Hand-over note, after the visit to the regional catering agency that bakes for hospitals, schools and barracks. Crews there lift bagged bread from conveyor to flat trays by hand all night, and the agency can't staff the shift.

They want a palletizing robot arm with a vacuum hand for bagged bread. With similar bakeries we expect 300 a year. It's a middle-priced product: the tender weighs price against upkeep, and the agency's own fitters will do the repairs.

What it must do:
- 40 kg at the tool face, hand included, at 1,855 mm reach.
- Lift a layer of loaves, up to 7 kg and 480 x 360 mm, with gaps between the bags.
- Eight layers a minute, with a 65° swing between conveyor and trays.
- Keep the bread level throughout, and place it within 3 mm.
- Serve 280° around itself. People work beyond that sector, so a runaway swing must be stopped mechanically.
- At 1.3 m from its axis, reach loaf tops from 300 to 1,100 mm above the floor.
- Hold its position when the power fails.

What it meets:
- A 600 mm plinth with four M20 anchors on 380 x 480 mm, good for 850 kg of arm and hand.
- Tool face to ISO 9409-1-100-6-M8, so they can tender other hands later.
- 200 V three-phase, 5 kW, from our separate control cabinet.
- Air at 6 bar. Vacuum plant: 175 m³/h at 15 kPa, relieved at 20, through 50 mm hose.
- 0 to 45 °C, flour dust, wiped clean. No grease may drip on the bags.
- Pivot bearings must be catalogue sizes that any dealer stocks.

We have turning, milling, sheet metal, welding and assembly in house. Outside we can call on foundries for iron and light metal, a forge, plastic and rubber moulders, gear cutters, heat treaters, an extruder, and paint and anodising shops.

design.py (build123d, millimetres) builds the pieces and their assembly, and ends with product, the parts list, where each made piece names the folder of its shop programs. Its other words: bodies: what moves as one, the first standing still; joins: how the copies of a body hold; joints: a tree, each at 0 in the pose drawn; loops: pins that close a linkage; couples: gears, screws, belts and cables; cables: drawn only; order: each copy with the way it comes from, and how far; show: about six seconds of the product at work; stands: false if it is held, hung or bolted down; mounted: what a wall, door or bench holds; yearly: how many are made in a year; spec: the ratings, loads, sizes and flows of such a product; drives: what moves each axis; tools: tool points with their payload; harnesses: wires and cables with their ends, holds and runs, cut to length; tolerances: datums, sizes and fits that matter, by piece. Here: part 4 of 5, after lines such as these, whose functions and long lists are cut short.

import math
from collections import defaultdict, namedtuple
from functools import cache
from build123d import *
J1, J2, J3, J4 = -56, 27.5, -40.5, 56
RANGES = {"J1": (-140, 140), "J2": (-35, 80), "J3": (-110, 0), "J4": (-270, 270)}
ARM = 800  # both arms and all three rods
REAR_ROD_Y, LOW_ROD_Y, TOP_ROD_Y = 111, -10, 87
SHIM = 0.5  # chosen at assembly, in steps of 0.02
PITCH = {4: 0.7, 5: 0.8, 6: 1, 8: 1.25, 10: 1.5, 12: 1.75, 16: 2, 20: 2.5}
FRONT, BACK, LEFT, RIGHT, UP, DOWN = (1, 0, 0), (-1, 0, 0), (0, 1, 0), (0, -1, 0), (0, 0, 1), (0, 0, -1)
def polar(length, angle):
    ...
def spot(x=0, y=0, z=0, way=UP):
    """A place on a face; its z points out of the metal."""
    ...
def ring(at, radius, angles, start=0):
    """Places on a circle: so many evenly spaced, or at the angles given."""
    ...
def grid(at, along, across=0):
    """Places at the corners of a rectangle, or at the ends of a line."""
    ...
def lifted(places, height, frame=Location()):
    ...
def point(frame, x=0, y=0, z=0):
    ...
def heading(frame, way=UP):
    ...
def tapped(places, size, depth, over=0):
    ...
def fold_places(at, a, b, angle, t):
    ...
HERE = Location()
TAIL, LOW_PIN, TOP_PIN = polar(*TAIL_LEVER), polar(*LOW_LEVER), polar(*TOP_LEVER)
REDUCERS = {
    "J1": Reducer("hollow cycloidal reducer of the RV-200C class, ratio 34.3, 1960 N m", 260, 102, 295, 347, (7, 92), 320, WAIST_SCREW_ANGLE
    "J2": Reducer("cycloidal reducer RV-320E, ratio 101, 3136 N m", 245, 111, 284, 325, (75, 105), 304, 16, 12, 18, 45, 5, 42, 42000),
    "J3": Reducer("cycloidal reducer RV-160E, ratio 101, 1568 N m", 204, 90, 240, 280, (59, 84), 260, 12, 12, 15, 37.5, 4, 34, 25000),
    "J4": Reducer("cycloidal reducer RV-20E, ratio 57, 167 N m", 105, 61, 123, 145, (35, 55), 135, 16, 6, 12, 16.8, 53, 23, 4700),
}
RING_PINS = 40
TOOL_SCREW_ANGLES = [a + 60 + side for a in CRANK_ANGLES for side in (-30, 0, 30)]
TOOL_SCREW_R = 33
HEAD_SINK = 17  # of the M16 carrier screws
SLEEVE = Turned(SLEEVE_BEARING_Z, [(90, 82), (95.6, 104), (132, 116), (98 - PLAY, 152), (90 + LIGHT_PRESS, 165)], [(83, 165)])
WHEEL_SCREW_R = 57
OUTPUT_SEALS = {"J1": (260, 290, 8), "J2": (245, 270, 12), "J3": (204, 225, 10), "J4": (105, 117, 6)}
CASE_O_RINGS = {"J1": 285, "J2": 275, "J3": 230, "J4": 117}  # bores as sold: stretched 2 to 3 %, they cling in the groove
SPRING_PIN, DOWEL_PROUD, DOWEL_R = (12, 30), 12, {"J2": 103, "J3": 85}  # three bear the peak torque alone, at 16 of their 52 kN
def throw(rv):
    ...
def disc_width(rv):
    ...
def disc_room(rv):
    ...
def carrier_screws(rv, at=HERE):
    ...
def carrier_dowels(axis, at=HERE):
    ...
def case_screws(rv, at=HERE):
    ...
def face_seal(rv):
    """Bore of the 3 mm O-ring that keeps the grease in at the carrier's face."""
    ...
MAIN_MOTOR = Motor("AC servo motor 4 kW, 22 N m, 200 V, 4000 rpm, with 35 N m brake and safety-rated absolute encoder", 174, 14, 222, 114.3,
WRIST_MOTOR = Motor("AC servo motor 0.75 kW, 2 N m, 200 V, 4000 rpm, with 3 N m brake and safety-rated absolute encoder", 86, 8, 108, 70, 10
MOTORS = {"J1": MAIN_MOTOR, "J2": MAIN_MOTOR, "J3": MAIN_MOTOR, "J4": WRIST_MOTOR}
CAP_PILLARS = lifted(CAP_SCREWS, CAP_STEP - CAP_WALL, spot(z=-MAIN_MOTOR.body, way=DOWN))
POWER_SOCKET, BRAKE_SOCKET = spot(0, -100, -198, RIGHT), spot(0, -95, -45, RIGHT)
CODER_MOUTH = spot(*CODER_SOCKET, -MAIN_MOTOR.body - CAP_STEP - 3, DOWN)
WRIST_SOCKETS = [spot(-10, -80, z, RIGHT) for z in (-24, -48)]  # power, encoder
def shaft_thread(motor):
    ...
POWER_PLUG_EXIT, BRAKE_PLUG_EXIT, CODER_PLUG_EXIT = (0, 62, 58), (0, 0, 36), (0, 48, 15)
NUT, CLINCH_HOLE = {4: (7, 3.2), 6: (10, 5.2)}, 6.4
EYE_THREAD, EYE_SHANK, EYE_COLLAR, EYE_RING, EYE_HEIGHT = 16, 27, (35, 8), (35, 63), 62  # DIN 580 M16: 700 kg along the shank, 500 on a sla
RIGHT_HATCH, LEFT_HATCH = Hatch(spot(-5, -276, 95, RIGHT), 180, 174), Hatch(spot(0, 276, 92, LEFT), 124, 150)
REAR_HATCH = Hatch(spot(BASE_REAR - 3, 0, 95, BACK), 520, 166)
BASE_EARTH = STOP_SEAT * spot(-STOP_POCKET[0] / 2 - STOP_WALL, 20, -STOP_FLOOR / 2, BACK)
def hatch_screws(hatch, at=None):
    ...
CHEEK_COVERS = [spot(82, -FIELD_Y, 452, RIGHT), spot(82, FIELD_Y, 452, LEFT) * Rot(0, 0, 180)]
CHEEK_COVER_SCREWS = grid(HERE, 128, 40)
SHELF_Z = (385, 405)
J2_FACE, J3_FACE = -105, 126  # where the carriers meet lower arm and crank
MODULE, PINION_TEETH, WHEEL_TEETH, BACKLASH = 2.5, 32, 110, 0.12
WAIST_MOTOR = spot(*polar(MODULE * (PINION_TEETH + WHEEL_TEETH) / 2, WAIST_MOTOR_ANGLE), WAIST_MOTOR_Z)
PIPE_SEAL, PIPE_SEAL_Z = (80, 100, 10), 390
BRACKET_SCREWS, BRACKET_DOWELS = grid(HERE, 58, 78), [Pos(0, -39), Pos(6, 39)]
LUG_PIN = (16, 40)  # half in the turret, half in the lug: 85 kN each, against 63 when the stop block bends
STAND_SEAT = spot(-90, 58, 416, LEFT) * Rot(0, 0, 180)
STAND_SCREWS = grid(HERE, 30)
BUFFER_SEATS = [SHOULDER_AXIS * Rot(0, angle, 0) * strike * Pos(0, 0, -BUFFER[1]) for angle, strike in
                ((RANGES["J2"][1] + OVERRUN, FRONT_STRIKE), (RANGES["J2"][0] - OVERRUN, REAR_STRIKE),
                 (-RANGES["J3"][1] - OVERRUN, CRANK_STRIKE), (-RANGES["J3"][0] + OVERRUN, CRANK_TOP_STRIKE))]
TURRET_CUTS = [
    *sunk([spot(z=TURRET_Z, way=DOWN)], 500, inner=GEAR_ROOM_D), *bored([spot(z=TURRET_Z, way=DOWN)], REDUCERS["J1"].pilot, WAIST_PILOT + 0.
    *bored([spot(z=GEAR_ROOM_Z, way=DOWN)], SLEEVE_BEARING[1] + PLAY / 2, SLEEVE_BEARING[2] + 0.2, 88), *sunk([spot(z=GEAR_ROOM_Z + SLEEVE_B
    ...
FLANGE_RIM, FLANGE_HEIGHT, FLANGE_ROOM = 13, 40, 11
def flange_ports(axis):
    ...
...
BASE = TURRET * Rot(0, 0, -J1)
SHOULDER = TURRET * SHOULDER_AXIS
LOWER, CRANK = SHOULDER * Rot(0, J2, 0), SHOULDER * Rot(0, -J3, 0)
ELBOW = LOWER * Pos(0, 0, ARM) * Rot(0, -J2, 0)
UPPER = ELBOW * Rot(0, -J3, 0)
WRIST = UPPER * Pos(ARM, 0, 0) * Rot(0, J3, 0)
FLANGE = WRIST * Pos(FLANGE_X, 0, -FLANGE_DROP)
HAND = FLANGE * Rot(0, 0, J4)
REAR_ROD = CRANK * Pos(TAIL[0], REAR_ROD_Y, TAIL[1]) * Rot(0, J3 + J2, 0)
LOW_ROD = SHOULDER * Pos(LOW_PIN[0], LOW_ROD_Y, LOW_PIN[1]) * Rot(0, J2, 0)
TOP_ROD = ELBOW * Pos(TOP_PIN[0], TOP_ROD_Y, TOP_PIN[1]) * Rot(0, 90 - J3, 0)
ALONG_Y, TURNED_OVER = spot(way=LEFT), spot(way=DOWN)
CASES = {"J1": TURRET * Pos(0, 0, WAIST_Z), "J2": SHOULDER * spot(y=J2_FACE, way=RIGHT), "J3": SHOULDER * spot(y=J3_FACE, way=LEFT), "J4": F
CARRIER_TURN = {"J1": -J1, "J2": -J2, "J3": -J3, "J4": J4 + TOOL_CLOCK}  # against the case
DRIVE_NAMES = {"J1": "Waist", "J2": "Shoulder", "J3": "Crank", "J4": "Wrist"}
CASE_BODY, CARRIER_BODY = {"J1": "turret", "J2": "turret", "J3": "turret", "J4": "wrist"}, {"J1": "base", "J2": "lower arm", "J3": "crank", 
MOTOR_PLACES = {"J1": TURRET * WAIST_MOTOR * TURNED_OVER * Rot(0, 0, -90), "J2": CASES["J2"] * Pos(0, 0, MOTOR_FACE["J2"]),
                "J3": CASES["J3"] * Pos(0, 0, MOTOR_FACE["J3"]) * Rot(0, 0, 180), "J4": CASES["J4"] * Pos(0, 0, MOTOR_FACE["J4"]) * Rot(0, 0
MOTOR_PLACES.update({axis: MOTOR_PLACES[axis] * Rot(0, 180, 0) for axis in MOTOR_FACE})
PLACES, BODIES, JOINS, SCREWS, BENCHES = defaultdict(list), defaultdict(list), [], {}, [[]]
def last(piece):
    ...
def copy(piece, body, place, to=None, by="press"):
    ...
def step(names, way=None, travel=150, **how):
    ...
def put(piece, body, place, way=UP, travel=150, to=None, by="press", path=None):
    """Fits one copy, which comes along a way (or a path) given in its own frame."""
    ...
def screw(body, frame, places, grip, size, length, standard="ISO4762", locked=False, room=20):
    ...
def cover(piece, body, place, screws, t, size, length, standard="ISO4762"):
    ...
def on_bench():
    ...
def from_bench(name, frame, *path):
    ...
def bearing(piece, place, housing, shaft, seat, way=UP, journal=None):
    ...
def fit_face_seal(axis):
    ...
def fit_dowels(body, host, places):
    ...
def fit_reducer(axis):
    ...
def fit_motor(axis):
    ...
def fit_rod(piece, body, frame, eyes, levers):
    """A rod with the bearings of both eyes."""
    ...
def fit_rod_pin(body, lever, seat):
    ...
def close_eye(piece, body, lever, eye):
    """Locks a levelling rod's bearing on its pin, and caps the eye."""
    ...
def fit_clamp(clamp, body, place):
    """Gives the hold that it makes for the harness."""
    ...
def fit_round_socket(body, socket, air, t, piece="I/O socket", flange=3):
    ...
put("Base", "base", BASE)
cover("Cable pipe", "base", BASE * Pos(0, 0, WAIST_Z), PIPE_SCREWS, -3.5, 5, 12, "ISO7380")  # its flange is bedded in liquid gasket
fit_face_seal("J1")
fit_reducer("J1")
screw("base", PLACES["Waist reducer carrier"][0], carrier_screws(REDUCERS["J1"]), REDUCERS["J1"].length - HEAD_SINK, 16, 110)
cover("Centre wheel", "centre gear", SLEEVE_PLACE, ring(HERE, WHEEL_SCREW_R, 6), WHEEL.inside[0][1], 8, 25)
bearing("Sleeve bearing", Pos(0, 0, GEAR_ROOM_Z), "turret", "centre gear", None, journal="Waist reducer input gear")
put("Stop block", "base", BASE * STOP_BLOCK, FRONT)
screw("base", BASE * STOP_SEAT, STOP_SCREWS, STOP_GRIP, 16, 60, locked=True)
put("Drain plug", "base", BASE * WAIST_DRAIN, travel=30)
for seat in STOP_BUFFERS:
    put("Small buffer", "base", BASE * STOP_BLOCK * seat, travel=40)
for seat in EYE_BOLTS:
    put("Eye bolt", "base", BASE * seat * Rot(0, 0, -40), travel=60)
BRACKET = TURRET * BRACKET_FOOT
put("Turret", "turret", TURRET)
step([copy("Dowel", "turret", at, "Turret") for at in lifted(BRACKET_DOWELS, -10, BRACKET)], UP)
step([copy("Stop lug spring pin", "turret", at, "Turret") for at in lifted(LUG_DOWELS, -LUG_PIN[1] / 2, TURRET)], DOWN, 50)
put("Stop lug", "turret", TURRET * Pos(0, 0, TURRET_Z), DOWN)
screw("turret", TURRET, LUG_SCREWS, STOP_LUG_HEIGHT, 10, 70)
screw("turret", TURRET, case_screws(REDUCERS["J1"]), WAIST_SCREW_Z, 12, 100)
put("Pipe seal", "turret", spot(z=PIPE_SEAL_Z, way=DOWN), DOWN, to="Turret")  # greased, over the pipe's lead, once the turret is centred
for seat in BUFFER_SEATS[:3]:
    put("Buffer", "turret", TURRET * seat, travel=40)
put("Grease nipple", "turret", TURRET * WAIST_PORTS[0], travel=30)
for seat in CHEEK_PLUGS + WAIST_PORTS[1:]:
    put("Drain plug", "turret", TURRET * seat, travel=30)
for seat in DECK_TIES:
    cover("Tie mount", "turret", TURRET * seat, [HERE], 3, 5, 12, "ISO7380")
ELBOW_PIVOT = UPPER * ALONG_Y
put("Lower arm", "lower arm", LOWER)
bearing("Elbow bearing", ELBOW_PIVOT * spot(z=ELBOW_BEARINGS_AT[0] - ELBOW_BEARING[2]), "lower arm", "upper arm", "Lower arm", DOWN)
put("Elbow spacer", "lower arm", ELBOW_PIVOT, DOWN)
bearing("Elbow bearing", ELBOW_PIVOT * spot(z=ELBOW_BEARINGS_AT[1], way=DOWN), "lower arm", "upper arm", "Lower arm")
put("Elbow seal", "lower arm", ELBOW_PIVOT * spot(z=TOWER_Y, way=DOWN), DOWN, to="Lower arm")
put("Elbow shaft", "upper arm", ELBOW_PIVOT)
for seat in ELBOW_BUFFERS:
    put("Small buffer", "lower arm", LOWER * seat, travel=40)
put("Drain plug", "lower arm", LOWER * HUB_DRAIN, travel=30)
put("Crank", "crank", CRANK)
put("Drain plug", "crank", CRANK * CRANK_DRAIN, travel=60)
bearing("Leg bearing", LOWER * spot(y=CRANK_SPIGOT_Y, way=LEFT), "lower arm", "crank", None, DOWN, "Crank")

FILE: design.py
from_bench("crank", CRANK, (0, 250, 0))
for axis, host in (("J2", "Lower arm"), ("J3", "Crank")):
    fit_face_seal(axis)
    fit_dowels(CARRIER_BODY[axis], host, carrier_dowels(axis, CASES[axis] * Rot(0, 0, CARRIER_TURN[axis])))
on_bench()
fit_rod("Lower levelling rod", "lower rod", LOW_ROD, LOW_EYES, ("turret", "elbow plate"))
on_bench()
put("Levelling bracket", "turret", BRACKET)
fit_rod_pin("turret", "Levelling bracket", BRACKET * BRACKET_PIN)
from_bench("bracket and pin", BRACKET, (0, 150, 0))
close_eye("Lower levelling rod", "lower rod", "turret", LOW_ROD * LOW_EYES[0])
from_bench("lower levelling link", LOWER, (0, 0, -250), (-40, -6, 0), (0, 0, -900))
from_bench("lower arm and crank", TURRET, (0, 0, 30), (0, -7, 0), (0, 0, 570))
screw("turret", BRACKET * TURNED_OVER, BRACKET_SCREWS, SHELF_Z[1] - SHELF_Z[0], 12, 45)
put("Cable stand", "turret", TURRET * STAND_SEAT, FRONT, 400)
screw("turret", TURRET * STAND_SEAT, STAND_SCREWS, HEAVY, 8, 16)
fit_motor("J1")
for axis in ("J2", "J3"):
    reducer, rim = REDUCERS[axis], CASES[axis] * Pos(0, 0, REDUCERS[axis].flange[1])
    fit_reducer(axis)
    screw(CARRIER_BODY[axis], CASES[axis] * Rot(0, 0, CARRIER_TURN[axis]), carrier_screws(reducer), reducer.length - HEAD_SINK, 16, 130 if axis == "J2" else 90)
    cover(f"{axis} motor flange", "turret", rim, case_screws(reducer), FLANGE_RIM, 12, 65 if axis == "J2" else 60)
    for piece, port in zip(("Drain plug", "Grease nipple"), flange_ports(axis)[::1 if axis == "J2" else -1]):
        put(piece, "turret", rim * port, travel=30)
    fit_motor(axis)

put("Small buffer", "turret", TURRET * BUFFER_SEATS[3], travel=40)

# elbow plate, upper levelling rod and upper arm
on_bench()
put("Elbow plate", "elbow plate", ELBOW)
for seat in PLATE_PINS:
    fit_rod_pin("elbow plate", "Elbow plate", ELBOW * seat)
for height in AXLE_BEARINGS_AT:
    bearing("Axle bearing", ELBOW_PIVOT * Pos(0, 0, height), "elbow plate", "upper arm", "Elbow plate")
put("Axle circlip", "elbow plate", ELBOW_PIVOT * Pos(0, 0, PLATE_AXLE.outside[0][1] + 0.1), travel=40, to="Elbow plate", by="snap")
put("Axle collar", "upper arm", ELBOW_PIVOT, DOWN)
on_bench()
fit_rod("Upper levelling rod", "upper rod", TOP_ROD, TOP_EYES, ("elbow plate", "wrist"))
from_bench("upper levelling link", ELBOW, (0, 100, 0))
close_eye("Upper levelling rod", "upper rod", "elbow plate", TOP_ROD * TOP_EYES[0])
from_bench("elbow plate", ELBOW, (0, 200, 0))
close_eye("Lower levelling rod", "lower rod", "elbow plate", LOW_ROD * LOW_EYES[1])
WRIST_PIVOT, NOSE_PIVOT = WRIST * ALONG_Y, UPPER * Pos(ARM, 0, 0) * ALONG_Y
on_bench()
put("Upper arm", "upper arm", UPPER)
bearing("Wrist bearing", NOSE_PIVOT * spot(z=WRIST_BEARINGS_AT[0] + WRIST_BEARING[2], way=DOWN), "upper arm", "wrist", "Upper arm", DOWN)
put("Wrist spacer", "upper arm", NOSE_PIVOT)
bearing("Wrist bearing", NOSE_PIVOT * Pos(0, 0, WRIST_BEARINGS_AT[1]), "upper arm", "wrist", "Upper arm")
put("Wrist cover shim", "upper arm", NOSE_PIVOT * Pos(0, 0, WRIST_COVER.start - SHIM))
cover("Wrist cover", "upper arm", NOSE_PIVOT, NOSE_SCREWS, WRIST_COVER.outside[-1][1], 5, 16, "ISO7380")
put("Wrist seal", "upper arm", NOSE_PIVOT * Pos(0, 0, NOSE[0] + 1), DOWN, to="Upper arm")
from_bench("upper arm", UPPER, (0, 0, 400))
put("Plate axle", "upper arm", ELBOW_PIVOT, travel=300)
put("Elbow shaft shim", "upper arm", ELBOW_PIVOT * Pos(0, 0, ELBOW_SHAFT.start - SHIM), DOWN)
put("Elbow retainer", "upper arm", ELBOW_PIVOT, DOWN)
screw("upper arm", ELBOW_PIVOT * TURNED_OVER, ELBOW_SCREWS, -ELBOW_RETAINER.start, 12, 150)
screw("upper arm", ELBOW_PIVOT, [TURNED_OVER], -ELBOW_RETAINER.start, 12, 130)
put("Elbow cover shim", "lower arm", ELBOW_PIVOT * Pos(0, 0, ELBOW_COVER.outside[-1][1]), DOWN)
put("Elbow cover", "lower arm", LOWER * Pos(0, 0, ARM) * ALONG_Y, DOWN)
screw("lower arm", LOWER * spot(z=ARM, way=RIGHT), ELBOW_COVER_SCREWS, -ELBOW_COVER.start, 6, 12)
cover("Elbow cap", "upper arm", UPPER * ACCESS, ACCESS_SCREWS, ELBOW_CAP.outside[-1][1], 5, 16, "ISO7380")
on_bench()
fit_rod("Rear rod", "rear rod", REAR_ROD, REAR_EYES, ("crank", "upper arm"))
from_bench("rear link", CRANK, (-200, 0, 0))
for link, frame in (("crank", CRANK), ("upper arm", UPPER)):
    put("Fork pin", link, frame * spot(TAIL[0], REAR_ROD_Y, TAIL[1], RIGHT), DOWN)
    screw(link, PLACES["Fork pin"][-1] * TURNED_OVER, FORK_SCREWS, -FORK_PIN.start, 5, 16)

# wrist
on_bench()
put("Wrist housing", "wrist", WRIST)
for seat in WRIST_TIES:
    cover("Tie mount", "wrist", WRIST * seat, [HERE], 3, 5, 12, "ISO7380")
from_bench("wrist housing", WRIST, (0, 9, 0), (300, 0, 0))
put("Wrist shaft", "wrist", WRIST_PIVOT, DOWN, 200)
screw("wrist", WRIST_PIVOT * TURNED_OVER, WRIST_SHAFT_SCREWS, -WRIST_SHAFT.start, 10, 30)
PAST_LEVER = [(0, 0, 36), (-140, 140, 0)]
put("Wrist shaft shim", "wrist", WRIST_PIVOT * Pos(0, 0, WRIST_RETAINER.start - SHIM), path=PAST_LEVER)
put("Wrist retainer", "wrist", WRIST_PIVOT, path=PAST_LEVER)
screw("wrist", WRIST_PIVOT, [HERE], WRIST_RETAINER.outside[-1][1], 12, 30)
put("Wrist sealing cap", "upper arm", WRIST_PIVOT * Pos(0, 0, WRIST_COVER.outside[-1][1]), to="Wrist cover", path=[(0, 0, 20), (0, 200, 0)])
put("Lever pin", "wrist", WRIST * LEVER_BACK * Pos(0, 0, TOP_ROD_Y - WRIST_LEVER[1]))
screw("wrist", WRIST * LEVER_BACK, LEVER_SCREWS, LEVER_FLANGE[1], 8, 25, locked=True)
close_eye("Upper levelling rod", "upper rod", "wrist", TOP_ROD * TOP_EYES[1])
fit_reducer("J4")
screw("wrist", WRIST * WRIST_UNDER, case_screws(REDUCERS["J4"]), 20, 6, 30)
fit_motor("J4")
put("Grease nipple", "wrist", WRIST * WRIST_PORTS[0], travel=30)
put("Drain plug", "wrist", WRIST * WRIST_PORTS[1], travel=30)
on_bench()
put("Tool flange", "hand", HAND)
put("Dowel", "hand", HAND * TOOL_DOWELS[0] * Pos(0, 0, -12), to="Tool flange")  # with the bare flange on the anvil
fit_face_seal("J4")
put("Flange plug", "hand", HAND * FLANGE_DRAIN, travel=30)
from_bench("tool flange", HAND, (0, 0, -150))
screw("hand", HAND, TOOL_SCREWS, -TOOL_SCREW_SEAT, 8, 20)

# cable brackets and covers
PANEL, BOX = BASE * REAR_HATCH.at, WRIST * BOX_SEAT
put("Toothed washer", "base", BASE * BASE_EARTH, travel=30)  # it bites through the paint
put("Earth screw", "base", BASE * BASE_EARTH * Pos(0, 0, TOOTHED_WASHER[2] + RING_TERMINAL), travel=30)
for seat in CHEEK_COVERS:
    put("Cheek cover", "turret", TURRET * seat, path=[(0, 0, 12), (0, -40, 0), (0, 0, 200)])
    screw("turret", TURRET * seat, CHEEK_COVER_SCREWS, THIN, 6, 12)
cover("Exit plate", "lower arm", LOWER * EXIT_PLATE, EXIT_SCREWS, THICK, 6, 12)
cover("Elbow cable bracket", "upper arm", UPPER * SIDE_PAD, SIDE_PAD_SCREWS, THICK, 6, 12)
put("Nose cable bracket", "upper arm", UPPER * NOSE_PAD, RIGHT)
screw("upper arm", UPPER * NOSE_PAD, NOSE_PAD_SCREWS, THICK, 6, 12)
on_bench()
put("Wrist box back", "wrist", BOX)
for seat in lifted(BOX_COVER_SCREWS, -THICK, BOX):
    put("Clinch nut", "wrist", seat * TURNED_OVER, travel=20, to="Wrist box back")
from_bench("wrist box", BOX, (0, 0, 150))
screw("wrist", BOX, BOX_SCREWS, THICK, 6, 12)

# the harness lies in the arm now: both plates are wired and clamped to it outside, and then screwed on
CLAMPS = {}
on_bench()
put("Connector plate", "base", PANEL)
for seat in lifted(PANEL_SOCKETS, HEAVY, PANEL):
    cover("Panel socket", "base", seat, PANEL_SOCKET_SCREWS, 4, 4, 8)
fit_round_socket("base", *lifted([PANEL_IO, PANEL_AIR], HEAVY, PANEL), HEAVY)
cover("Battery box", "base", PANEL * BATTERY_BOX * Pos(0, 0, HEAVY), BATTERY_SCREWS, 4, 5, 10, "ISO7380")
cover("Base cable bracket", "base", PANEL * BASE_BRACKET, BASE_BRACKET_SCREWS, HEAVY, 5, 10, "ISO7380")
CLAMPS["base"] = {**fit_clamp(TRUNK_CLAMP, "base", PANEL * BASE_BRACKET * BASE_CLAMP), "after": "@connector plate"}
put("Earth stud", "base", PANEL * EARTH_STUD * Pos(0, 0, HEAVY))
put("Toothed washer", "base", PANEL * EARTH_STUD * TURNED_OVER, travel=30)
for height in (TOOTHED_WASHER[2], TOOTHED_WASHER[2] + NUT[6][1] + RING_TERMINAL):  # the earth wire's ring lies between the two
    put("Nut M6", "base", PANEL * EARTH_STUD * spot(z=-height, way=DOWN), travel=30)
from_bench("connector plate", PANEL, (0, 0, 300))
screw("base", BASE, hatch_screws(REAR_HATCH), HEAVY, 6, 12)
on_bench()
put("Clamp plate", "lower arm", LOWER * CLAMP_PLATE)
CLAMPS["arm"] = {**fit_clamp(ARM_CLAMP, "lower arm", LOWER * CLAMP_PLATE * Rot(0, 180, 0)), "after": "@clamp plate"}
from_bench("clamp plate", LOWER, (0, 200, 0))
screw("lower arm", LOWER * CLAMP_PLATE, CLAMP_PLATE_SCREWS, HEAVY, 6, 16)
for name, clamp, body, seat in (("stand", TRUNK_CLAMP, "turret", TURRET * STAND_SEAT * STAND_CLAMP), ("exit", CONDUIT_CLAMP, "lower arm", LOWER * EXIT_PLATE * EXIT_CLAMP),
                                ("elbow", CONDUIT_CLAMP, "upper arm", UPPER * SIDE_PAD * ELBOW_CLAMP)):
    CLAMPS[name] = {**fit_clamp(clamp, body, seat), "after": last(clamp.name)}
on_bench()
put("Wrist box cover", "wrist", BOX)
fit_round_socket("wrist", BOX * BOX_IO, BOX * BOX_AIR, THIN)
fit_round_socket("wrist", BOX * BOX_SPARE_IO, BOX * BOX_SPARE_AIR, THIN, "Blanking plate", THIN)
put("Blanking plug", "wrist", BOX * BOX_SPARE_AIR * Pos(0, 0, 16), travel=30, to="Air bulkhead")
from_bench("wrist box cover", BOX, (0, 0, 150))
screw("wrist", BOX, BOX_TOP_SCREWS, THIN, 5, 8, "ISO7380")
screw("wrist", BOX, [BOX_SIDE_SCREW], THIN, 5, 8, "ISO7380")
for piece, hatch in (("Right base cover", RIGHT_HATCH), ("Left base cover", LEFT_HATCH)):
    cover(piece, "base", BASE * hatch.at, hatch_screws(hatch, HERE), THIN, 6, 12)
cover("Sensor box", "upper arm", UPPER * SENSOR_PAD, SENSOR_SCREWS, 6, 5, 16)

# rotary union and cable basket
step([copy("Union rotor", "hand", HAND), copy("Union stator", "wrist", FLANGE)], DOWN, 200)
screw("hand", HAND, TOOL_THREADS, -UNION_SCREW_SEAT, 8, 120)
on_bench()
BARS = [FLANGE * Rot(0, 0, a) * Pos(0, 0, UNION_LUG[0] - HEAVY) for a in STRAP_ANGLES]
put("Basket floor", "wrist", FLANGE * Pos(0, 0, COIL_ROOM[0] - FLOOR_T))
step([copy("Basket strap", "wrist", FLANGE * Rot(0, 0, a) * Pos(0, 0, COIL_ROOM[0] - FLOOR_T - THICK), "Basket floor", "weld") for a in STRAP_ANGLES], DOWN)  # from below, so the floor stays smooth
for height in BASKET_RINGS[::-1]:
    put("Basket ring", "wrist", FLANGE * Pos(0, 0, height))
JOINS += [[f"Basket ring-{i + 1}", f"Basket strap-{k + 1}", "weld"] for i in range(len(BASKET_RINGS)) for k in range(len(STRAP_ANGLES))]  # TIG
step([copy("Basket bar", "wrist", at, f"Basket strap-{k}", "weld") for k, at in enumerate(BARS, 1)], UP)
put("Union stay", "wrist", WRIST * STAY_SEAT * STAY_LEG, RIGHT, to="Basket ring", by="weld")
from_bench("basket", FLANGE, (0, 0, -300))
screw("wrist", WRIST * STAY_SEAT, STAY_SCREWS, THICK, 6, 12)
screw("wrist", HERE, [at * hole for at in BARS for hole in BAR_SCREWS], HEAVY + UNION_LUG[1] - UNION_LUG[0], 6, 16, locked=True)
put("Hand column", "hand", HAND, DOWN)
screw("hand", HAND * TURNED_OVER, COLUMN_SCREWS, 12 - UNION_END, 8, 25)
put("Vacuum switch", "hand", HAND * VACUUM_SWITCH, travel=60)

# deck with flaps, and the hood
on_bench()
put("Hand deck", "hand", HAND)
step([copy("Hinge post", "hand", HAND * at) for at in POSTS] + [copy("Cylinder pillar", "hand", HAND * at) for at in PILLARS], UP)
screw("hand", HAND, [p * at * TURNED_OVER for group, holes in ((POSTS, POST_SCREWS), (PILLARS, PILLAR_SCREWS)) for p in group for at in holes], HAND_DECK[1] - HAND_DECK[0], 6, 20)
FLAP_PINS, EXTENDED = [], []
for n, (flap, side) in enumerate(FLAPS, 1):
    reach = Vector(*polar(FLAP_LEVER[0], FLAP_LEVER[1] - flap.angle)) - Vector(*CYLINDER_PIVOT)
    barrel = HAND * cylinder_pivot(flap, side) * Rot(0, -math.degrees(math.atan2(reach.Y, reach.X)), 0)
    EXTENDED.append(reach.length - CYLINDER_SHUT)
    FLAP_PINS.append(barrel * spot(reach.length, -CYLINDER_EYE / 2, 0, LEFT))
    step([copy("Cylinder barrel", f"cylinder {n}", barrel), copy("Cylinder rod", f"piston {n}", barrel * Pos(EXTENDED[-1], 0, 0))], UP)
    put("Cylinder tail screw, thread lock", "hand", barrel * spot(y=CYLINDER_TAIL / 2, way=RIGHT), travel=40)
for n, (flap, side) in enumerate(FLAPS, 1):
    hinge = HAND * hinge_place(flap, side)
    piece, leaf = "Long flap" if flap is LONG_FLAP else "Short flap", hinge * Rot(0, flap.angle, 0) * Pos(0, 0, -FLAP_DROP)
    on_bench()
    put(piece, f"flap {n}", leaf)
    for seat in flap_cuts(flap):
        put("Flap bush", f"flap {n}", leaf * seat.at, travel=20, to=piece)
    from_bench(f"bushed flap {n}", hinge, (150, 0, 0))
    for end in (-1, 1):
        put("Flap hinge screw, thread lock", "hand", hinge * spot(y=end * (flap.ear + FLAP_GAP), way=(0, -end, 0)), travel=25)
    put("Cylinder pivot screw", f"flap {n}", FLAP_PINS[n - 1], travel=40)
    put("Lock nut M6", f"flap {n}", FLAP_PINS[n - 1] * spot(z=-FLAP_T, way=DOWN), travel=20)
for seat in VALVES:
    cover("Valve block", "hand", HAND * seat, VALVE_SCREWS, 6, 5, 12, "ISO7380")
cover("Sensor box", "hand", HAND * HAND_SENSORS, SENSOR_SCREWS, 6, 5, 12, "ISO7380")
from_bench("deck", HAND, (0, 0, -120))
put("Suction hood", "hand", HAND, DOWN, 200)
screw("hand", HAND * TURNED_OVER, NECK_SCREWS, -HOOD_SCREW_SEAT, 8, 120)
SUCTION_FACE = HAND * spot(z=SUCTION_Z, way=DOWN)
on_bench()
put("Suction plate", "hand", SUCTION_FACE)
put("Hood gasket", "hand", SUCTION_FACE * TURNED_OVER, to="Suction plate", by="glue")
put("Suction pad", "hand", SUCTION_FACE * Pos(0, 0, THICK), to="Suction plate", by="glue")
from_bench("suction face", HAND, (0, 0, -150))
screw("hand", SUCTION_FACE, SUCTION_SCREWS, THICK, 5, 12, "ISO7380")


# vacuum line
def fit_hose_end(body, tail, fitting):
    put("Hose cuff", body, tail, travel=50, to=fitting)
    put("Hose clamp", body, tail, travel=50, to="Hose cuff", by="clamp")


def fit_tube(piece, body, saddle, start, length, ends):
    """A tube with a welded elbow (piece, angle, way it points) at each end, held on its saddle by two U-bolts. Gives the hose tails."""
    place, tails = saddle * spot(0, start, HEAVY + TUBE_D / 2, LEFT), {}
    on_bench()
    put(piece, body, place)
    for end, (elbow, angle, clock) in zip((place * TURNED_OVER, place * Pos(0, 0, length)), ends):
        put(elbow, body, end * Rot(0, 0, clock), to=piece, by="weld")  # TIG
        tails[last(elbow)] = PLACES[elbow][-1] * after_bend(angle) * Pos(0, 0, HOSE_TAIL)
    from_bench(piece.lower(), saddle, (0, 0, 200))
    step([copy("U-bolt", body, at) for at in grid(saddle * Pos(0, 0, HEAVY), 0, U_BOLT_STEP)], heading(saddle))
    step([copy("Lock nut M6", body, at * TURNED_OVER) for at in u_bolt_holes(saddle)], heading(saddle, DOWN), 15)
    for fitting, tail in tails.items():
        fit_hose_end(body, tail, fitting)
    return list(tails.values())


SQUARE_ELBOW, HALF_ELBOW, COUPLING = ("Square elbow", 90), ("Half elbow", 45), ("Hose coupling", 12)
WRIST_HOSE_CLOCK = 255  # the arm tube's front elbow points to the left, nearly along the wrist's axis
ARM_BRACKET = UPPER * Pos(0, 0, TOP_PADS[0].position.Z)
FENCE = TURRET * Pos(-355, -876, 1385) * Rot(0, 0, -J1) * spot(way=FRONT)  # clear of the 850 that the tail and its tube sweep
cover("Rod tube bracket", "rear rod", REAR_ROD * ROD_PAD, ROD_PAD_SCREWS, HEAVY, 8, 20)
ROD_TAILS = fit_tube("Rod tube", "rear rod", REAR_ROD * ROD_PAD * fold_places(HERE, *ROD_BRACKET_FOLD)[1] * ROD_SADDLE, -520, ROD_TUBE, ((*HALF_ELBOW, 90), (*SQUARE_ELBOW, 0)))
put("Arm tube bracket", "upper arm", ARM_BRACKET)
screw("upper arm", UPPER, TOP_PAD_SCREWS, HEAVY, 8, 20)
ARM_TAILS = fit_tube("Arm tube", "upper arm", ARM_BRACKET * fold_places(HERE, *ARM_BRACKET_FOLD)[1] * ARM_SADDLE, -226, ARM_TUBE, ((*SQUARE_ELBOW, -90), (*SQUARE_ELBOW, WRIST_HOSE_CLOCK)))
put("Fence plate", "base", FENCE)  # bolted to the cell's fence, which stands still like the base
FENCE_TAILS = fit_tube("Fence tube", "base", FENCE, -130, FENCE_TUBE, ((*COUPLING, 90), (*SQUARE_ELBOW, 20)))
UNION_TAIL = FLANGE * UNION_PORT * after_bend(PORT_BEND) * Pos(0, 0, HOSE_TAIL)
fit_hose_end("wrist", UNION_TAIL * Rot(0, 0, 90), "Union stator-1")

# ================================================================ wiring
# Amplifiers, processor and stop circuit stand in the controller's cabinet, whose three cables plug in at the base.
#   200 V three-phase, one servo amplifier a motor: 20 A rms each to J1 to J3 (single cores of 6 mm2, which bear the twist), 4 A to J4 (6 x 0.75 mm2, with its brake)
#   90 V DC from the brake output, which the stop button cuts with the amplifiers: 0.4 A a brake (2 x 0.5 mm2)
#   5 V, 0.3 A and a serial pair from the servo card to each pulse coder, and 6 V from the battery box (6 x 0.25 mm2, screened)
#   24 V, 0.3 A, eight inputs and eight outputs from the I/O board, and air at 6 bar: to the wrist box; the hand's valves and vacuum switch take theirs through the coil in the basket
#   Earth comes with the power cable, to each motor, the connector plate and the base casting; the fuses of all rails but the battery's are in the cabinet
# In the waist the cables lie loose side by side between two clamps; all are of torsion grade, for 360 degrees a metre each way
def end(on, at, by, way=UP, **more):
    return {"on": on, "by": by, "at": point(at), "out": heading(at, way), **more}


def plug(piece, n, on, by, leaves, way):
    return end(f"{on}-{n}", PLACES[piece][n - 1] * Pos(*leaves), by, way, drawn=f"{piece}-{n}", fitted_in_place=True)


def hold(frame, at, along, **how):
    return {**how, "at": point(frame, *at), "along": heading(frame, Vector(along).normalized())}


def mounted_tie(n, radius, dip=0):
    return hold(PLACES["Tie mount"][n - 1], (0, 0, 10 + radius), (0, -1, -dip), tie=f"Tie mount-{n}")


def led(frame, *points):
    return [point(frame, *p) for p in points]


def run(*via, **how):
    return {"via": list(via), **how}


def cable(kind, a, b, cores, first=(1, 1)):
    """cores: (net, colour, amps), on pins that count up from the first at each end."""
    return {"kind": kind, "from": a, "to": b, "cores": [[net, str(first[0] + k), str(first[1] + k), colour, amps] for k, (net, colour, amps) in enumerate(cores)]}


M8_PINS = {"24V": ("1", "brown"), "RI2": ("2", "white"), "RO2": ("2", "white"), "0V": ("3", "blue"), "RI1": ("4", "black"), "RO1": ("4", "black")}


def m8_lead(cores):
    """A lead that ends in an M8 plug: sensors as IEC 60947-5-2, valves as ISO 20401."""
    return {"kind": f"{len(cores)}x0.25 robot cable", "from": "a", "to": "b", "cores": [[net, str(k), *M8_PINS[net], amps] for k, (net, _, amps) in enumerate(cores, 1)]}


def air(d, a, b, colour="blue"):
    return {"kind": f"{colour} PU hose {d}x{d - 2}", "d": d, "from": a, "to": b}


def of(axis, cores):
    return [(f"{axis} {net}", *rest) for net, *rest in cores]


def phases(axis, amps):
    return [*of(axis, [("U", "red", amps), ("V", "white", amps), ("W", "black", amps)]), ("PE", "green-yellow", 0)]


BRAKE_CORES = [("BK+", "brown", 0.4), ("BK-", "blue", 0.4)]
CODER_CORES = [("5V", "red", 0.3), ("0V", "black", 0.3), ("SD", "green", 0.02), ("SD*", "yellow", 0.02)]
BACKUP_CORES = [("6V", "pink", 0.01), ("0VB", "grey", 0.01)]
HAND_CORES = [("24V", "red", 0.3), ("0V", "blue", 0.3), ("RI1", "white", 0.01), ("RI2", "brown", 0.01), ("RO1", "green", 0.1), ("RO2", "yellow", 0.1)]
SPARE_CORES = [(f"{way}{n}", colour, amps) for way, colour, amps in (("RI", "grey", 0.01), ("RO", "violet", 0.1)) for n in range(3, 9)]
ELBOW_TONGUE = UPPER * SIDE_PAD * fold_places(HERE, *ELBOW_BRACKET_FOLD)[1]
GAITER, GAITER_R, WRIST_GAITER, WRIST_GAITER_R = "grey conduit 28", 19, "grey conduit 20", 14

ARM_ENDS = {
    "power": end("Connector plate-1", PLACES["Panel socket"][0] * Pos(0, 0, -10), "heavy-duty 40", DOWN, drawn="Panel socket-1", fitted_in_place=True, amps=40, mm2=6),
    "coders": end("Connector plate-1", PLACES["Panel socket"][1] * Pos(0, 0, -10), "heavy-duty 40", DOWN, drawn="Panel socket-2", fitted_in_place=True, amps=16, keyed="coding pins"),
    "signals": end("Connector plate-1", PLACES["I/O socket"][0] * Pos(0, 0, -12), "M23 19", DOWN, drawn="I/O socket-1", fitted_in_place=True),
    "air in": end("Air bulkhead-1", PLACES["Air bulkhead"][0] * Pos(0, 0, -14), "fitting", DOWN),
    "battery": end("Battery box-1", PLACES["Battery box"][0] * Pos(0, 0, -14), "solder", DOWN, pitch=5, row=heading(PANEL, FRONT)),
    "earth": end("Earth stud-1", PANEL * EARTH_STUD * Pos(0, 0, -TOOTHED_WASHER[2] - NUT[6][1]), "ring M6", BACK, row=heading(PANEL, DOWN)),
    "base earth": end("Earth screw-1", BASE * BASE_EARTH * Pos(0, 0, TOOTHED_WASHER[2]), "ring M6", LEFT, row=heading(BASE, BACK)),
    "J4 power": end("Wrist motor housing-1", MOTOR_PLACES["J4"] * WRIST_SOCKETS[0] * Pos(15, 0, -16), "M17 6", FRONT, exit=heading(WRIST, BACK)),
    "J4 coder": end("Wrist motor housing-1", MOTOR_PLACES["J4"] * WRIST_SOCKETS[1] * Pos(15, 0, -16), "M17 8", FRONT, exit=heading(WRIST, BACK)),
    "hand": end("Wrist box cover-1", PLACES["I/O socket"][1] * Pos(0, 0, -12), "M23 19", DOWN, drawn="I/O socket-2", fitted_in_place=True),
    "air out": end("Air bulkhead-2", PLACES["Air bulkhead"][1] * Pos(0, 0, -14), "fitting", DOWN),
}

ARM_HOLDS = {
    **CLAMPS,
    "horn": hold(TURRET * STAND_SEAT * HORN_TIE, (0, 0, HEAVY + 16), LEFT, tie="Cable stand-1"),
    "J1": hold(TURRET * STAND_SEAT * STAND_TIE, (0, 0, HEAVY + 8), FRONT, tie="Cable stand-1"),
    "J1 fork": hold(TURRET, (-300, 30, 440), (-1, -0.5, 0)),
    "J2": hold(TURRET, (108, -236, 405), RIGHT, tie="Cheek cover-1"),
    "J3": hold(TURRET, (108, 236, 405), LEFT, tie="Cheek cover-2"),
    "rail": hold(ELBOW_TONGUE, (26, -90, THICK + GAITER_R), (-0.2, -1, 0), tie="Elbow cable bracket-1"),
    "nose": hold(UPPER * NOSE_PAD * NOSE_TIE, (0, 0, THICK + GAITER_R), RIGHT, tie="Nose cable bracket-1"),
    "right": mounted_tie(1, 8), "left": mounted_tie(2, 11), "wrist": mounted_tie(3, WRIST_GAITER_R + 1, 0.15),
}
ARM_RUNS = [
    run("power", 200, "base", cover="sleeve"), run("coders", 200, "base", cover="sleeve"), run("signals", 240, "base"), run("air in", 280, "base"), run("battery", 305, "base", cover="sleeve"),
    run("earth", 375, "base"), run("base earth", 335, "base"),
    run("base", 640, *led(BASE, (-28, 0, 90), (0, 0, 200)), "stand"), run("stand", 149, "horn", cover="sleeve"),
    run("left", 232, *led(TURRET, (62, 112, 418), (0, 80, 452)), "J1", cover="sleeve"),
    run("J1", 258, "J1 fork", cover="sleeve"),
    run("J1 fork", 185, *led(TURRET, (-350, -20, 450)), "J1 power", cover="sleeve"),
    run("J1 fork", 170, *led(TURRET, (-355, -25, 432)), "J1 brake"),
    run("J1 fork", 345, *led(TURRET, (-365, -10, 500), (-355, -55, 625)), "J1 coder"),
    run("horn", 408, *led(TURRET, (230, 0, 700)), "arm", cover="sleeve"),
    run("arm", 370, *led(LOWER, (18, 15, 420), (8, 55, 490)), "exit", cover="grey sleeve"),
    run("exit", 470, *led(UPPER, (-40, 280, -130), (10, 280, -27)), "elbow", cover=GAITER),
    run("elbow", 170, "rail", 414, *led(UPPER, (442, 135, -30)), "nose", cover=GAITER),
    run("nose", 239, *led(WRIST, (-40, 92, 12)), "wrist", cover=WRIST_GAITER),
    run("wrist", 190, *led(WRIST, (155, 90, 25)), "hand"), run("wrist", 215, *led(WRIST, (145, 85, 40)), "air out"),
    run("wrist", 308, *led(WRIST, (128, 76, -40), (76, 0, -32), (100, -50, -31)), "J4 power"),
    run("wrist", 312, *led(WRIST, (128, 76, -30), (76, 0, -18), (100, -50, -12)), "J4 coder"),
]
ARM_CABLES = [
    cable("6x0.75 torsion robot cable", "power", "J4 power", phases("J4", 4) + of("J4", BRAKE_CORES), (19, 1)),
    cable("18x0.14 torsion robot cable", "signals", "hand", HAND_CORES + SPARE_CORES), air(8, "air in", "air out", "black"),
    *(cable("6x0.25 screened torsion robot cable", "coders", f"{axis} coder", of(axis, CODER_CORES) + BACKUP_CORES, (6 * k + 1, 1)) for k, axis in enumerate(MOTORS)),
]
ARM_WIRES = [["PE", "power.25", "earth.1", "6 mm2 green-yellow flex", 0], ["PE", "power.26", "base earth.1", "6 mm2 green-yellow flex", 0],
             *([net, f"battery.{pole}", f"coders.{6 * k + 4 + pole}", f"AWG24 {colour}", amps] for k in range(len(MOTORS)) for pole, (net, colour, amps) in enumerate(BACKUP_CORES, 1))]
for n, axis in enumerate(("J1", "J2", "J3"), 1):
    ARM_ENDS.update({f"{axis} power": plug("Power plug", n, "Main motor housing", "M40 4", POWER_PLUG_EXIT, LEFT),
                     f"{axis} brake": plug("Brake plug", n, "Main motor housing", "M17 2", BRAKE_PLUG_EXIT, UP),
                     f"{axis} coder": plug("Encoder plug", n, "Main motor encoder", "M17 10", CODER_PLUG_EXIT, LEFT)})
    ARM_WIRES += [[net, f"power.{6 * n - 5 + k}", f"{axis} power.{k + 1}", f"6 mm2 {colour} flex 600 V", amps] for k, (net, colour, amps) in enumerate(phases(axis, 20))]
    ARM_CABLES.append(cable("2x0.5 torsion robot cable", "power", f"{axis} brake", of(axis, BRAKE_CORES), (6 * n - 1, 1)))
for axis, deck, side in (("J2", "right", -1), ("J3", "left", 1)):
    ARM_RUNS += [run("horn", 335, *led(TURRET, (140, side * 10, 570), (122, side * 14, 450)), deck, 171, axis, cover="sleeve"),
                 run(axis, 205, f"{axis} power", cover="sleeve"), run(axis, 190, *led(TURRET, (150, side * 300, 430)), f"{axis} brake"), run(axis, 365, *led(TURRET, (165, side * 450, 440)), f"{axis} coder")]

COIL_Z = COIL_ROOM[0] + 9
COIL = [(*polar(85 + (COIL_R - 95) * (1 - k / 20) ** 1.25, COIL_START - 18 * COIL_TURNS * k), COIL_Z + 1) for k in range(1, 20)]
HARNESSES = [
    {"name": "Arm harness", "after": "@wrist box", "ends": ARM_ENDS, "holds": ARM_HOLDS, "runs": ARM_RUNS, "cables": ARM_CABLES, "wires": ARM_WIRES},
    {"name": "Hand loom",
     "ends": {"signals": end("I/O socket-2", PLACES["I/O socket"][1] * Pos(0, 0, 20), "M23 19"), "air": end("Air bulkhead-2", PLACES["Air bulkhead"][1] * Pos(0, 0, 16), "fitting"),
              "box": end("Sensor box-1", UPPER * SENSOR_PAD * Pos(0, 28, 26), "lead", LEFT),
              "gland": end("Union rotor-1", HAND * UNION_FEED * Pos(0, -6), "lead"), "passage": end("Union rotor-1", HAND * UNION_FEED * Pos(0, 6), "fitting")},
     "holds": {"lever": mounted_tie(4, 9), "floor": hold(FLANGE * FLOOR_TIE, (0, 0, COIL_Z), RIGHT, tie="Basket floor-1"),
               "drum": hold(HAND * DRUM_TIE, (-3, 0, COIL_Z - COIL_ROOM[0]), RIGHT, tie="Union rotor-1")},
     "runs": [run("signals", 385, *led(WRIST, (345, 130, 0), (280, 178, -25)), "lever"), run("air", 640, *led(WRIST, (305, 95, 30), (275, 190, -110), (285, 190, -232), (345, 135, -266)), "floor"),
              run("box", 760, *led(UPPER, (420, 40, 180), (439, 115, 175), (509, 160, 76)), *led(WRIST, (-171, 185, 121), (-98, 185, 10)), "lever", cover="spiral"),
              run("lever", 545, *led(WRIST, (205, 190, -70), (250, 215, -205), (335, 145, -262)), "floor", 2330, *led(FLANGE, *COIL), "drum", cover="spiral"),
              *(run("drum", 192, *led(HAND * DRUM, (*polar(78, -45), -102), (*polar(78, -90), -126)), port) for port in ("gland", "passage"))],
     "cables": [cable("6x0.75 robot cable", "signals", "box", HAND_CORES), cable("6x0.75 robot cable", "box", "gland", HAND_CORES, (7, 1)), air(8, "air", "passage", "black")]},
]


def line(name, a, b, via, lead):
    """A hose or cable of the hand, bent by hand along its points."""
    HARNESSES.append({"name": name, "ends": {"a": a, "b": b}, "runs": [run("a", *via, "b")], "cables": [lead]})


for k, seat in enumerate(VALVES):
    half, valve, block = HAND * Rot(0, 0, 180 * k), HAND * seat, f"Valve block-{k + 1}"
    line(f"Valve air {k + 1}", end("Union rotor-1", HAND * UNION_OUTLETS[k], "fitting"), end(block, valve * Pos(0, 21, VALVE[2]), "fitting"), [130], air(6, "a", "b"))
    line(f"Valve cable {k + 1}", end("Union rotor-1", HAND * UNION_OUTLETS[k + 2], "lead"), end(block, valve * Pos(0, -21, VALVE[2]), "M8 4"), [125],
         m8_lead([HAND_CORES[1], *HAND_CORES[4:]]))
    for p, port in enumerate(CYLINDER_PORTS):
        near = [(254, -40, -268 + 14 * p), (198 - 6 * p, 6 + 30 * p, -215 - 12 * p)]
        far = [(250, 20, -284 + 8 * p), (246, 175, -284 + 8 * p), (190, 200, -284 + 8 * p), (20, 196, -282 + 8 * p), (-60 - 80 * p, 140, -235)]
        for n, row, way, lengths in ((k + 1, -32, near, (228, 303)), (4 - k, 8, far, (690, 745))):
            line(f"Cylinder {n} hose {p + 1}", end(block, valve * Pos(VALVE[0] / 2, row + 20 * p, 16), "fitting", FRONT), end(f"Cylinder barrel-{n}", PLACES["Cylinder barrel"][n - 1] * port, "fitting"),
                 [lengths[p], *led(half, *way)], air(6, "a", "b"))
line("Sensor cable", end("Union rotor-1", HAND * UNION_OUTLETS[4], "lead"), end("Sensor box-2", HAND * HAND_SENSORS * Pos(0, 0, 42), "M8 4"), [130], m8_lead(HAND_CORES[:4]))
line("Vacuum switch lead", end("Vacuum switch-1", HAND * VACUUM_SWITCH * Pos(0, 0, VACUUM_SWITCH_LENGTH), "lead"), end("Sensor box-2", HAND * HAND_SENSORS * Pos(-28, 14, 28), "M8 3", BACK), [95],
     m8_lead(HAND_CORES[:3]))


def passing(body, frame, at=(0, 0, 2), along=UP):
    return [body, point(frame, *at), heading(frame, Vector(along).normalized())]


# The plant's side-channel blower (3 kW, 175 m3/h at 15 kPa, relieved at 20) draws through the white hoses, and its valve vents them to let go.
# The loop across the elbow is 1860 long and bows out to the right, the wrist hose 755 and to the left, so that in every pose
# they keep radii of 180 and 200, more than three diameters
HOSES = [{"d": HOSE_D, "finish": finish, "through": through} for finish, through in (
    ("white plastic", [passing("base", FENCE_TAILS[0]), passing("base", TURRET, (-347, -547, 637), (-0.25, 0.55, -1)), passing("turret", TURRET, (-520, -205, 385), (-0.6, 1, 0)),
                       passing("turret", TURRET, (-470, 10, 710), (0.4, 0.4, 1)), passing("rear rod", ROD_TAILS[0], along=DOWN)]),
    ("white plastic", [passing("base", FENCE_TAILS[1]), passing("base", TURRET, (-926, -781, 1487), (-1, 0, -0.7))]),
    ("#aab4cc plastic", [passing("rear rod", ROD_TAILS[1]), passing("rear rod", TURRET, (295, -260, 1795), (0.25, -1, 0)), passing("upper arm", TURRET, (535, -780, 1550), (0.85, 0.15, -1)),
                         passing("upper arm", TURRET, (685, -435, 1425), (-0.2, 1, 0.45)), passing("upper arm", ARM_TAILS[0], along=DOWN)]),
    ("#aab4cc plastic", [passing("upper arm", ARM_TAILS[1]), passing("upper arm", WRIST, (-130, 425, 270), (0.45, 0.6, -1)), passing("wrist", WRIST, (-15, 452, 55), (0.65, -0.3, -1)),
                         passing("wrist", UNION_TAIL, along=DOWN)]))]


# ================================================================ joints
def hinge_joint(name, on, moves, place, travel=None):
    return {"name": name, "type": "hinge", "on": on, "moves": moves, "at": point(place), "axis": heading(place), **({"range": travel} if travel else {})}


def from_pose(axis, angle):
    return [end - angle for end in RANGES[axis]]


def loop(a, b, place):
    return {"between": [a, b], "at": point(place), "axis": heading(place)}


FAR_EYE = spot(z=ARM, way=LEFT)
JOINTS = [
    hinge_joint("J1", "base", "turret", CASES["J1"] * Pos(0, 0, 45), from_pose("J1", J1)),
    hinge_joint("J2", "turret", "lower arm", SHOULDER * spot(y=J2_FACE - 60, way=LEFT), from_pose("J2", J2)),
    hinge_joint("J3", "turret", "crank", SHOULDER * spot(y=J3_FACE + 48, way=RIGHT), from_pose("J3", J3)),
    hinge_joint("elbow", "lower arm", "upper arm", ELBOW_PIVOT * Pos(0, 0, -150)),
    hinge_joint("wrist pitch", "upper arm", "wrist", WRIST_PIVOT),
    hinge_joint("J4", "wrist", "hand", CASES["J4"] * Pos(0, 0, 32), from_pose("J4", J4)),
    hinge_joint("rear rod", "crank", "rear rod", REAR_ROD * ALONG_Y),
    hinge_joint("lower rod", "turret", "lower rod", LOW_ROD * ALONG_Y),
    hinge_joint("elbow plate", "upper arm", "elbow plate", ELBOW_PIVOT),
    hinge_joint("upper rod", "elbow plate", "upper rod", TOP_ROD * ALONG_Y),
]
LOOPS = [loop("rear rod", "upper arm", REAR_ROD * FAR_EYE), loop("lower rod", "elbow plate", LOW_ROD * FAR_EYE), loop("upper rod", "wrist", TOP_ROD * FAR_EYE)]
COUPLES = []
for axis, reducer in REDUCERS.items():
    unit, sense = DRIVE_NAMES[axis] + " reducer ", 1 if axis == "J4" else -1  # sense: how the carrier turns in the case when the joint turns on
    ratio = 1 + RING_PINS * reducer.planet / reducer.sun
    driver = "centre gear" if axis == "J1" else f"{axis} rotor"
    JOINTS.append(hinge_joint(driver, CASE_BODY[axis], driver, CASES[axis] * Pos(0, 0, reducer.length + 50)))
    COUPLES.append({"follows": driver, "drive": axis, "ratio": sense * ratio, "between": [unit + "input gear-1", unit + "crankshaft-1"], "unit": True})
    for n, place in enumerate(PLACES[unit + "crankshaft"], 1):
        shaft = f"{axis} crankshaft {n}"
        JOINTS.append(hinge_joint(shaft, CARRIER_BODY[axis], shaft, place * Pos(0, 0, reducer.length / 2)))
        COUPLES.append({"follows": shaft, "drive": driver, "ratio": -RING_PINS / ratio, "between": [f"{unit}crankshaft-{n}", unit + "input gear-1"], "unit": True})
    pivot = 1 if axis == "J2" else 0  # each disc rides on all three crankshafts; its hinge is stated on one
    for n, side in ((1, 1), (2, -1)):
        eccentric = PLACES[unit + "crankshaft"][pivot] * Pos(0, side * throw(reducer), sum(disc_room(reducer)) / 2 - side * disc_width(reducer) / 2)
        JOINTS.append(hinge_joint(f"{axis} disc {n}", f"{axis} crankshaft {pivot + 1}", f"{axis} disc {n}", eccentric))
        COUPLES.append({"follows": f"{axis} disc {n}", "drive": axis, "ratio": sense * RING_PINS, "between": [f"{unit}disc-{n}", unit + "case-1"], "unit": True})
JOINTS.append(hinge_joint("J1 rotor", "turret", "J1 rotor", TURRET * WAIST_MOTOR * Pos(0, 0, 90)))
COUPLES.append({"follows": "J1 rotor", "drive": "centre gear", "ratio": -WHEEL_TEETH / PINION_TEETH, "between": ["Waist pinion-1", "Centre wheel-1"]})
DRIVES = [{"joint": axis, "by": [f"{motor} stator-{n}", f"{motor} rotor-{n}"], "rated": rated, "peak": peak, "speed": speed, "brake": True} for axis, motor, n, rated, peak, speed in
          (("J1", "Main motor", 1, 1960, 4900, 180), ("J2", "Main motor", 2, 1850, 5000, 200), ("J3", "Main motor", 3, 1560, 3900, 200), ("J4", "Wrist motor", 1, 95, 280, 350))]
for n, ((flap, side), barrel, pin, out) in enumerate(zip(FLAPS, PLACES["Cylinder barrel"], FLAP_PINS, EXTENDED), 1):
    JOINTS += [hinge_joint(f"flap {n}", "hand", f"flap {n}", HAND * hinge_place(flap, side) * ALONG_Y), hinge_joint(f"cylinder {n}", "hand", f"cylinder {n}", barrel * ALONG_Y),
               {"name": f"piston {n}", "type": "slide", "on": f"cylinder {n}", "moves": f"piston {n}", "at": point(barrel, 100), "axis": heading(barrel, FRONT), "range": [round(-out, 3), round(STROKE - out, 3)]}]
    LOOPS.append(loop(f"piston {n}", f"flap {n}", pin * Pos(0, 0, CYLINDER_EYE / 2)))
    DRIVES.append({"joint": f"piston {n}", "by": [f"Cylinder barrel-{n}", f"Cylinder rod-{n}"], "rated": 130, "peak": 158, "speed": 200})


def move(seconds, shut, j1=0, j2=0, j3=0, j4=0):
    return {"move": {"J1": j1, "J2": j2, "J3": j3, "J4": j4, **{f"piston {n}": round(STROKE - out - 1, 1) * shut for n, out in enumerate(EXTENDED, 1)}}, "seconds": seconds}


SHOW = [move(0.6, 1), move(0.9, 1, 0, -26, 28), move(1.4, 1, 75, -20, 26, -165), move(0.9, 1, 75, 16, 14, -165), move(0.5, 0, 75, 16, 14, -165), move(0.8, 0, 60, -22, 26, -130), move(1.3, 0)]

# ================================================================ pieces
YELLOW, GREY, BLACK, RED = "#f0d020 paint", "#5c6168 paint", "#1c1c1e paint", "#d81e2c plastic"
IRON, DUCTILE, CAST_ALU, ALU, ALLOY, STEEL, SHEET, STAINLESS = ("cast iron", "ductile iron", "aluminium A356", "aluminium 6061-T6", "alloy steel 42CrMo4", "steel C45", "steel DC01", "stainless steel 304")
MADE = {
    (IRON, GREY): ["Base"],
    (IRON, YELLOW): ["Turret", "J2 motor flange", "J3 motor flange"],
    (DUCTILE, YELLOW): ["Crank", "Rear rod", "Lower levelling rod", "Upper levelling rod", "Elbow plate", "Levelling bracket"],
    (CAST_ALU, YELLOW): ["Lower arm", "Upper arm", "Wrist housing"],  # T6 from the foundry: solution treated at 540 C, quenched, aged at 155 C
    (CAST_ALU, "aluminium"): ["Suction hood"],
    (ALLOY, "steel"): ["Centre wheel", "Waist pinion", "Elbow shaft", "Plate axle", "Rod pin", "Lever washer", "Pin washer"],
    (ALLOY, "blackened steel"): ["Fork pin", "Lever pin", "Wrist shaft", "Tool flange"],
    (STEEL, "steel"): ["Rod collar", "Axle collar", "Elbow spacer", "Elbow retainer", "Wrist spacer", "Wrist retainer"],
    (STEEL, "blackened steel"): ["Cable pipe", "Stop lug"],
    ("mild steel S235", "blackened steel"): ["Stop block"],
    (ALU, BLACK): ["Elbow cover", "Elbow cap", "Wrist cover"],
    (ALU, "aluminium"): ["Hand column", "Hand deck", "Hinge post", "Cylinder pillar"],
    (SHEET, GREY): ["Right base cover", "Left base cover", "Connector plate", "Base cable bracket"],
    (SHEET, YELLOW): ["Cable stand", "Cheek cover", "Clamp plate", "Exit plate", "Elbow cable bracket", "Nose cable bracket", "Wrist box back", "Wrist box cover"],
    (SHEET, BLACK): ["Blanking plate"],
    (STAINLESS, "stainless steel"): ["Rod tube", "Arm tube", "Fence tube", "Union stay", "Basket strap", "Basket ring", "Basket bar", "Basket floor",
                                     "Elbow shaft shim", "Wrist shaft shim", "Elbow cover shim", "Wrist cover shim"],
    ("aluminium 5052-H32", "aluminium"): ["Rod tube bracket", "Arm tube bracket", "Fence plate", "Long flap", "Short flap", "Suction plate"],
    ("PBT-GF30", RED): ["Encoder cap"],
    ("foam", "black rubber"): ["Hood gasket"],
    ("foam", "#b3161c rubber"): ["Suction pad"],
}
PIECES = {name: {"folder": name.lower().replace(" ", "_"), "material": material, "finish": finish} for (material, finish), names in MADE.items() for name in names}
PIECES.update({name: {"bought": "{} M{}x{}".format(*size), "finish": "blackened steel"} for name, size in SCREWS.items()})


def bought(title, grams, finish="steel", material="steel", threads=()):
    return {"bought": title, "grams": round(grams, 1), "finish": finish, "material": material, **({"threads": list(threads)} if threads else {})}


def lip_seal(size):
    return bought("radial lip seal {} x {} x {}, NBR".format(*size), size[0], "black rubber", "rubber NBR")


def thread(at, d, pitch, length):
    return {"male": False, "d": d, "pitch": pitch, "from": point(at), "to": point(at, z=-length)}


def female(cuts):
    return [thread(c.at, c.d, PITCH[c.d], c.depth) for c in cuts]


def male(d, pitch, length, places=(HERE,)):
    return [{**thread(at, d, pitch, length), "male": True} for at in places]


for axis, reducer in REDUCERS.items():
    unit = DRIVE_NAMES[axis] + " reducer "
    for part, share in {"case": 0.31, "carrier": 0.38, "main bearing": 0.025, "crankshaft": 0.025, "disc": 0.083, "input gear": 0.018}.items():
        PIECES[unit + part] = bought(reducer.title, share * reducer.grams, BLACK if part in ("case", "carrier") else "steel")
    PIECES[unit + "O-ring"] = bought(f"O-ring {CASE_O_RINGS[axis]} x 2, NBR 70, stretched into its groove", reducer.pilot / 80, "black rubber", "rubber NBR")
    PIECES[unit + "seal"] = lip_seal(OUTPUT_SEALS[axis])
    PIECES[DRIVE_NAMES[axis] + " face O-ring"] = {"bought": f"ORING {face_seal(reducer)}x3"}
PIECES["Waist reducer sleeve bearing"] = bought(REDUCERS["J1"].title, 280)
PIECES["Waist reducer case"]["threads"] = female(tapped(case_screws(REDUCERS["J1"], spot(z=REDUCERS["J1"].flange[1])), 12, 26))

PIECES["Waist reducer input gear"]["threads"] = female(tapped(ring(spot(z=SLEEVE.outside[2][1]), WHEEL_SCREW_R, 6), 8, 12))
PIECES["Wrist reducer carrier"]["threads"] = female(tapped(ring(TURNED_OVER, TOOL_SCREW_R, TOOL_SCREW_ANGLES), 8, 13))
for unit, motor in (("Main motor ", MAIN_MOTOR), ("Wrist motor ", WRIST_MOTOR)):
    for part, share, finish in (("housing", 0.3, BLACK), ("stator", 0.33, "copper"), ("rotor", 0.22, "steel"), ("bearing", 0.01, "steel"), ("brake", 0.11, "blackened steel"), ("encoder", 0.02, "black plastic")):
        PIECES[unit + part] = bought(motor.title, share * motor.grams, finish)
    PIECES[unit + "rotor"]["threads"] = female(shaft_thread(motor))
    PIECES[unit + "O-ring"] = {"bought": f"ORING {round(motor.pilot) + 8}x2"}
PIECES["Main motor housing"]["threads"] = [*female(tapped(CAP_PILLARS, 4, 10)), thread(POWER_SOCKET, 26, 1.4, 10), thread(BRAKE_SOCKET, 14, 1, 8)]  # the plugs' coupling nuts
PIECES["Main motor encoder"]["threads"] = [thread(CODER_MOUTH, 14, 1, 8)]
for name, title, grams in (("Rod bearing", "sealed double-row cylindrical roller bearing NNF 5006, 30 x 55 x 34", 350),
                           ("Axle bearing", "sealed double-row cylindrical roller bearing NNF 5008, 40 x 68 x 38", 530),
                           ("Sleeve bearing", "thin ball bearing 6818 C3, 90 x 115 x 13", 280), ("Leg bearing", "sealed thin ball bearing 6824-2RS C3, 120 x 150 x 16", 550),
                           ("Elbow bearing", "taper roller bearing 32920, 100 x 140 x 25", 1150), ("Wrist bearing", "taper roller bearing 32010, 50 x 80 x 20", 370)):
    PIECES.update({f"{name} {part} ring": bought(title, grams / 2) for part in ("outer", "inner")})
UNION = "rotary union DN50 for vacuum, flanged, with a cable and an air line led through its rotor"
CYLINDER = "pneumatic cylinder ISO 6432, bore 20, stroke 45, 6 bar, with rod eye"
PIECES.update({
    "Wrist motor cap": bought(WRIST_MOTOR.title, 40, RED, "PBT-GF30"),
    "Power plug": bought("angled circular plug MS3108 22-22, 4 poles, 35 A", 180, "black plastic", "aluminium", male(26, 1.4, 10)),
    "Brake plug": bought("circular plug MS3106 10SL, 2 poles", 30, "black plastic", "aluminium", male(14, 1, 8)),
    "Encoder plug": bought("angled pulse coder plug, 10 poles", 45, "black plastic", "PA6", male(14, 1, 8)),
    "Panel socket": bought("heavy-duty panel connector size 16B, modular, to 40 poles; power contacts 40 A", 220, "grey paint", "aluminium"),
    "I/O socket": bought("M23 flange socket, 19 poles", 50, "nickel", "brass"),
    "Air bulkhead": bought("push-in bulkhead fitting for 8 mm hose, M14x1", 25, "nickel", "brass", male(14, 1, 14)),
    "Blanking plug": bought("push-in blanking plug for a spare air fitting", 1, "black plastic", "PA6"),
    "Bulkhead nut": bought("bulkhead lock nut M14x1", 5, "nickel", "brass", [thread(TURNED_OVER, 14, 1, 4)]),
    "Battery box": bought("encoder backup battery case with four D cells, 6 V, and a 0.5 A fuse", 750, "black plastic", "ABS"),
    "Tie mount": bought("screw-on cable tie mount 24 x 16", 2, "black plastic", "PA6"),
    **{clamp.name: bought(f"half of a split cable clamp block, {clamp.bore} mm", 25, "black plastic", "PP") for clamp in (TRUNK_CLAMP, ARM_CLAMP, CONDUIT_CLAMP)},
    "Cable clamp cap": bought(f"cap of a split cable clamp block, {ARM_CLAMP.bore} mm", 12, "black plastic", "PP"),
    "Toothed washer": bought("serrated lock washer DIN 6798 A 6.4", 0.5, "zinc steel", "spring steel"),
    **{name: lip_seal(size) for name, size in (("Pipe seal", PIPE_SEAL), ("Elbow seal", ELBOW_SEAL), ("Wrist seal", WRIST_SEAL))},
    **{name: bought(f"bore sealing cap {d} x 7, NBR on steel", 20, "black rubber", "rubber NBR") for name, d in (("Sealing cap", ROD_BEARING[1]), ("Wrist sealing cap", WRIST_CAP_D))},
    "Buffer": bought("rubber stop buffer 50 x 25 with M10 stud", 110, "black rubber", "rubber", male(10, 1.5, 16)),
    "Small buffer": bought("polyurethane stop buffer 40 x 25, 90 Shore A, with M10 stud", 70, "black rubber", "TPU", male(10, 1.5, 16)),
    "Eye bolt": bought(f"lifting eye bolt DIN 580 M{EYE_THREAD}", 280, "brass", threads=male(EYE_THREAD, PITCH[EYE_THREAD], EYE_SHANK)),
    "Grease nipple": bought("grease nipple DIN 71412 M10x1.5", 10, "zinc steel", threads=male(10, 1.5, 7)),
    "Drain plug": bought("screw plug M10x1.5 with sealing ring", 10, "blackened steel", threads=male(10, 1.5, 8)),
    "Flange plug": bought("screw plug M6 with thread sealant", 3, "blackened steel", threads=male(6, 1, 8)),
    "Pinion washer": bought("shaft end washer 8.4 x 44 x 5", 57),
    "Dowel": {"bought": "ISO2338 8x20"},
    **{name: bought("slotted spring pin ISO 8752, heavy duty, {} x {}".format(*size), grams, "blackened steel", "spring steel")
       for name, size, grams in (("Spring pin", SPRING_PIN, 16), ("Stop lug spring pin", LUG_PIN, 37))},
    "Earth stud": {"bought": "ISO4762 M6x20", "finish": "zinc steel"}, "Earth screw": {"bought": "ISO4762 M6x12", "finish": "zinc steel"}, "Clinch nut": {"bought": "CLINCH M5"},
    "Nut M4": {"bought": "ISO4032 M4"}, "Nut M6": {"bought": "ISO4032 M6"}, "Lock nut M6": {"bought": "ISO7040 M6"},
    "Rod circlip": {**bought("circlip DIN 472 55 x 2", 8, "blackened steel", "spring steel"), "flexible": True},
    "Axle circlip": {**bought("circlip DIN 472 68 x 2.5", 16, "blackened steel", "spring steel"), "flexible": True},
    "Union rotor": bought(UNION, 3600, "aluminium", "aluminium", female(UNION_ROTOR_THREADS)),
    "Union stator": bought(UNION, 3400, "aluminium", "aluminium"),
    "Cylinder barrel": bought(CYLINDER, 160, "aluminium", "aluminium"), "Cylinder rod": bought(CYLINDER, 80),
    "Cylinder pivot screw": bought("shoulder screw ISO 7379 8 x 12, M6", 12, threads=male(6, 1, 10)),
    "Cylinder tail screw, thread lock": bought("shoulder screw ISO 7379 8 x 16, M6", 14, threads=male(6, 1, 10)),
    "Flap hinge screw, thread lock": bought("shoulder screw 8 x 5, M6", 9, threads=male(6, 1, 10)),
    "Flap bush": bought("flanged plain bearing 8 x 10 x 4, dry running", 1, "grey plastic", "acetal (POM)"),
    "Vacuum switch": bought("electronic vacuum switch, 0 to -100 kPa, set to -15, 24 V, M10 with thread sealant", 30, "nickel", "brass", male(10, 1.5, 10)),
    "Valve block": bought("manifold with two 5/2 solenoid valves, 24 V 1 W", 420, "white plastic", "aluminium"),
    "Sensor box": bought("M8 sensor distribution box, 24 V", 110, "white plastic", "PA6"),
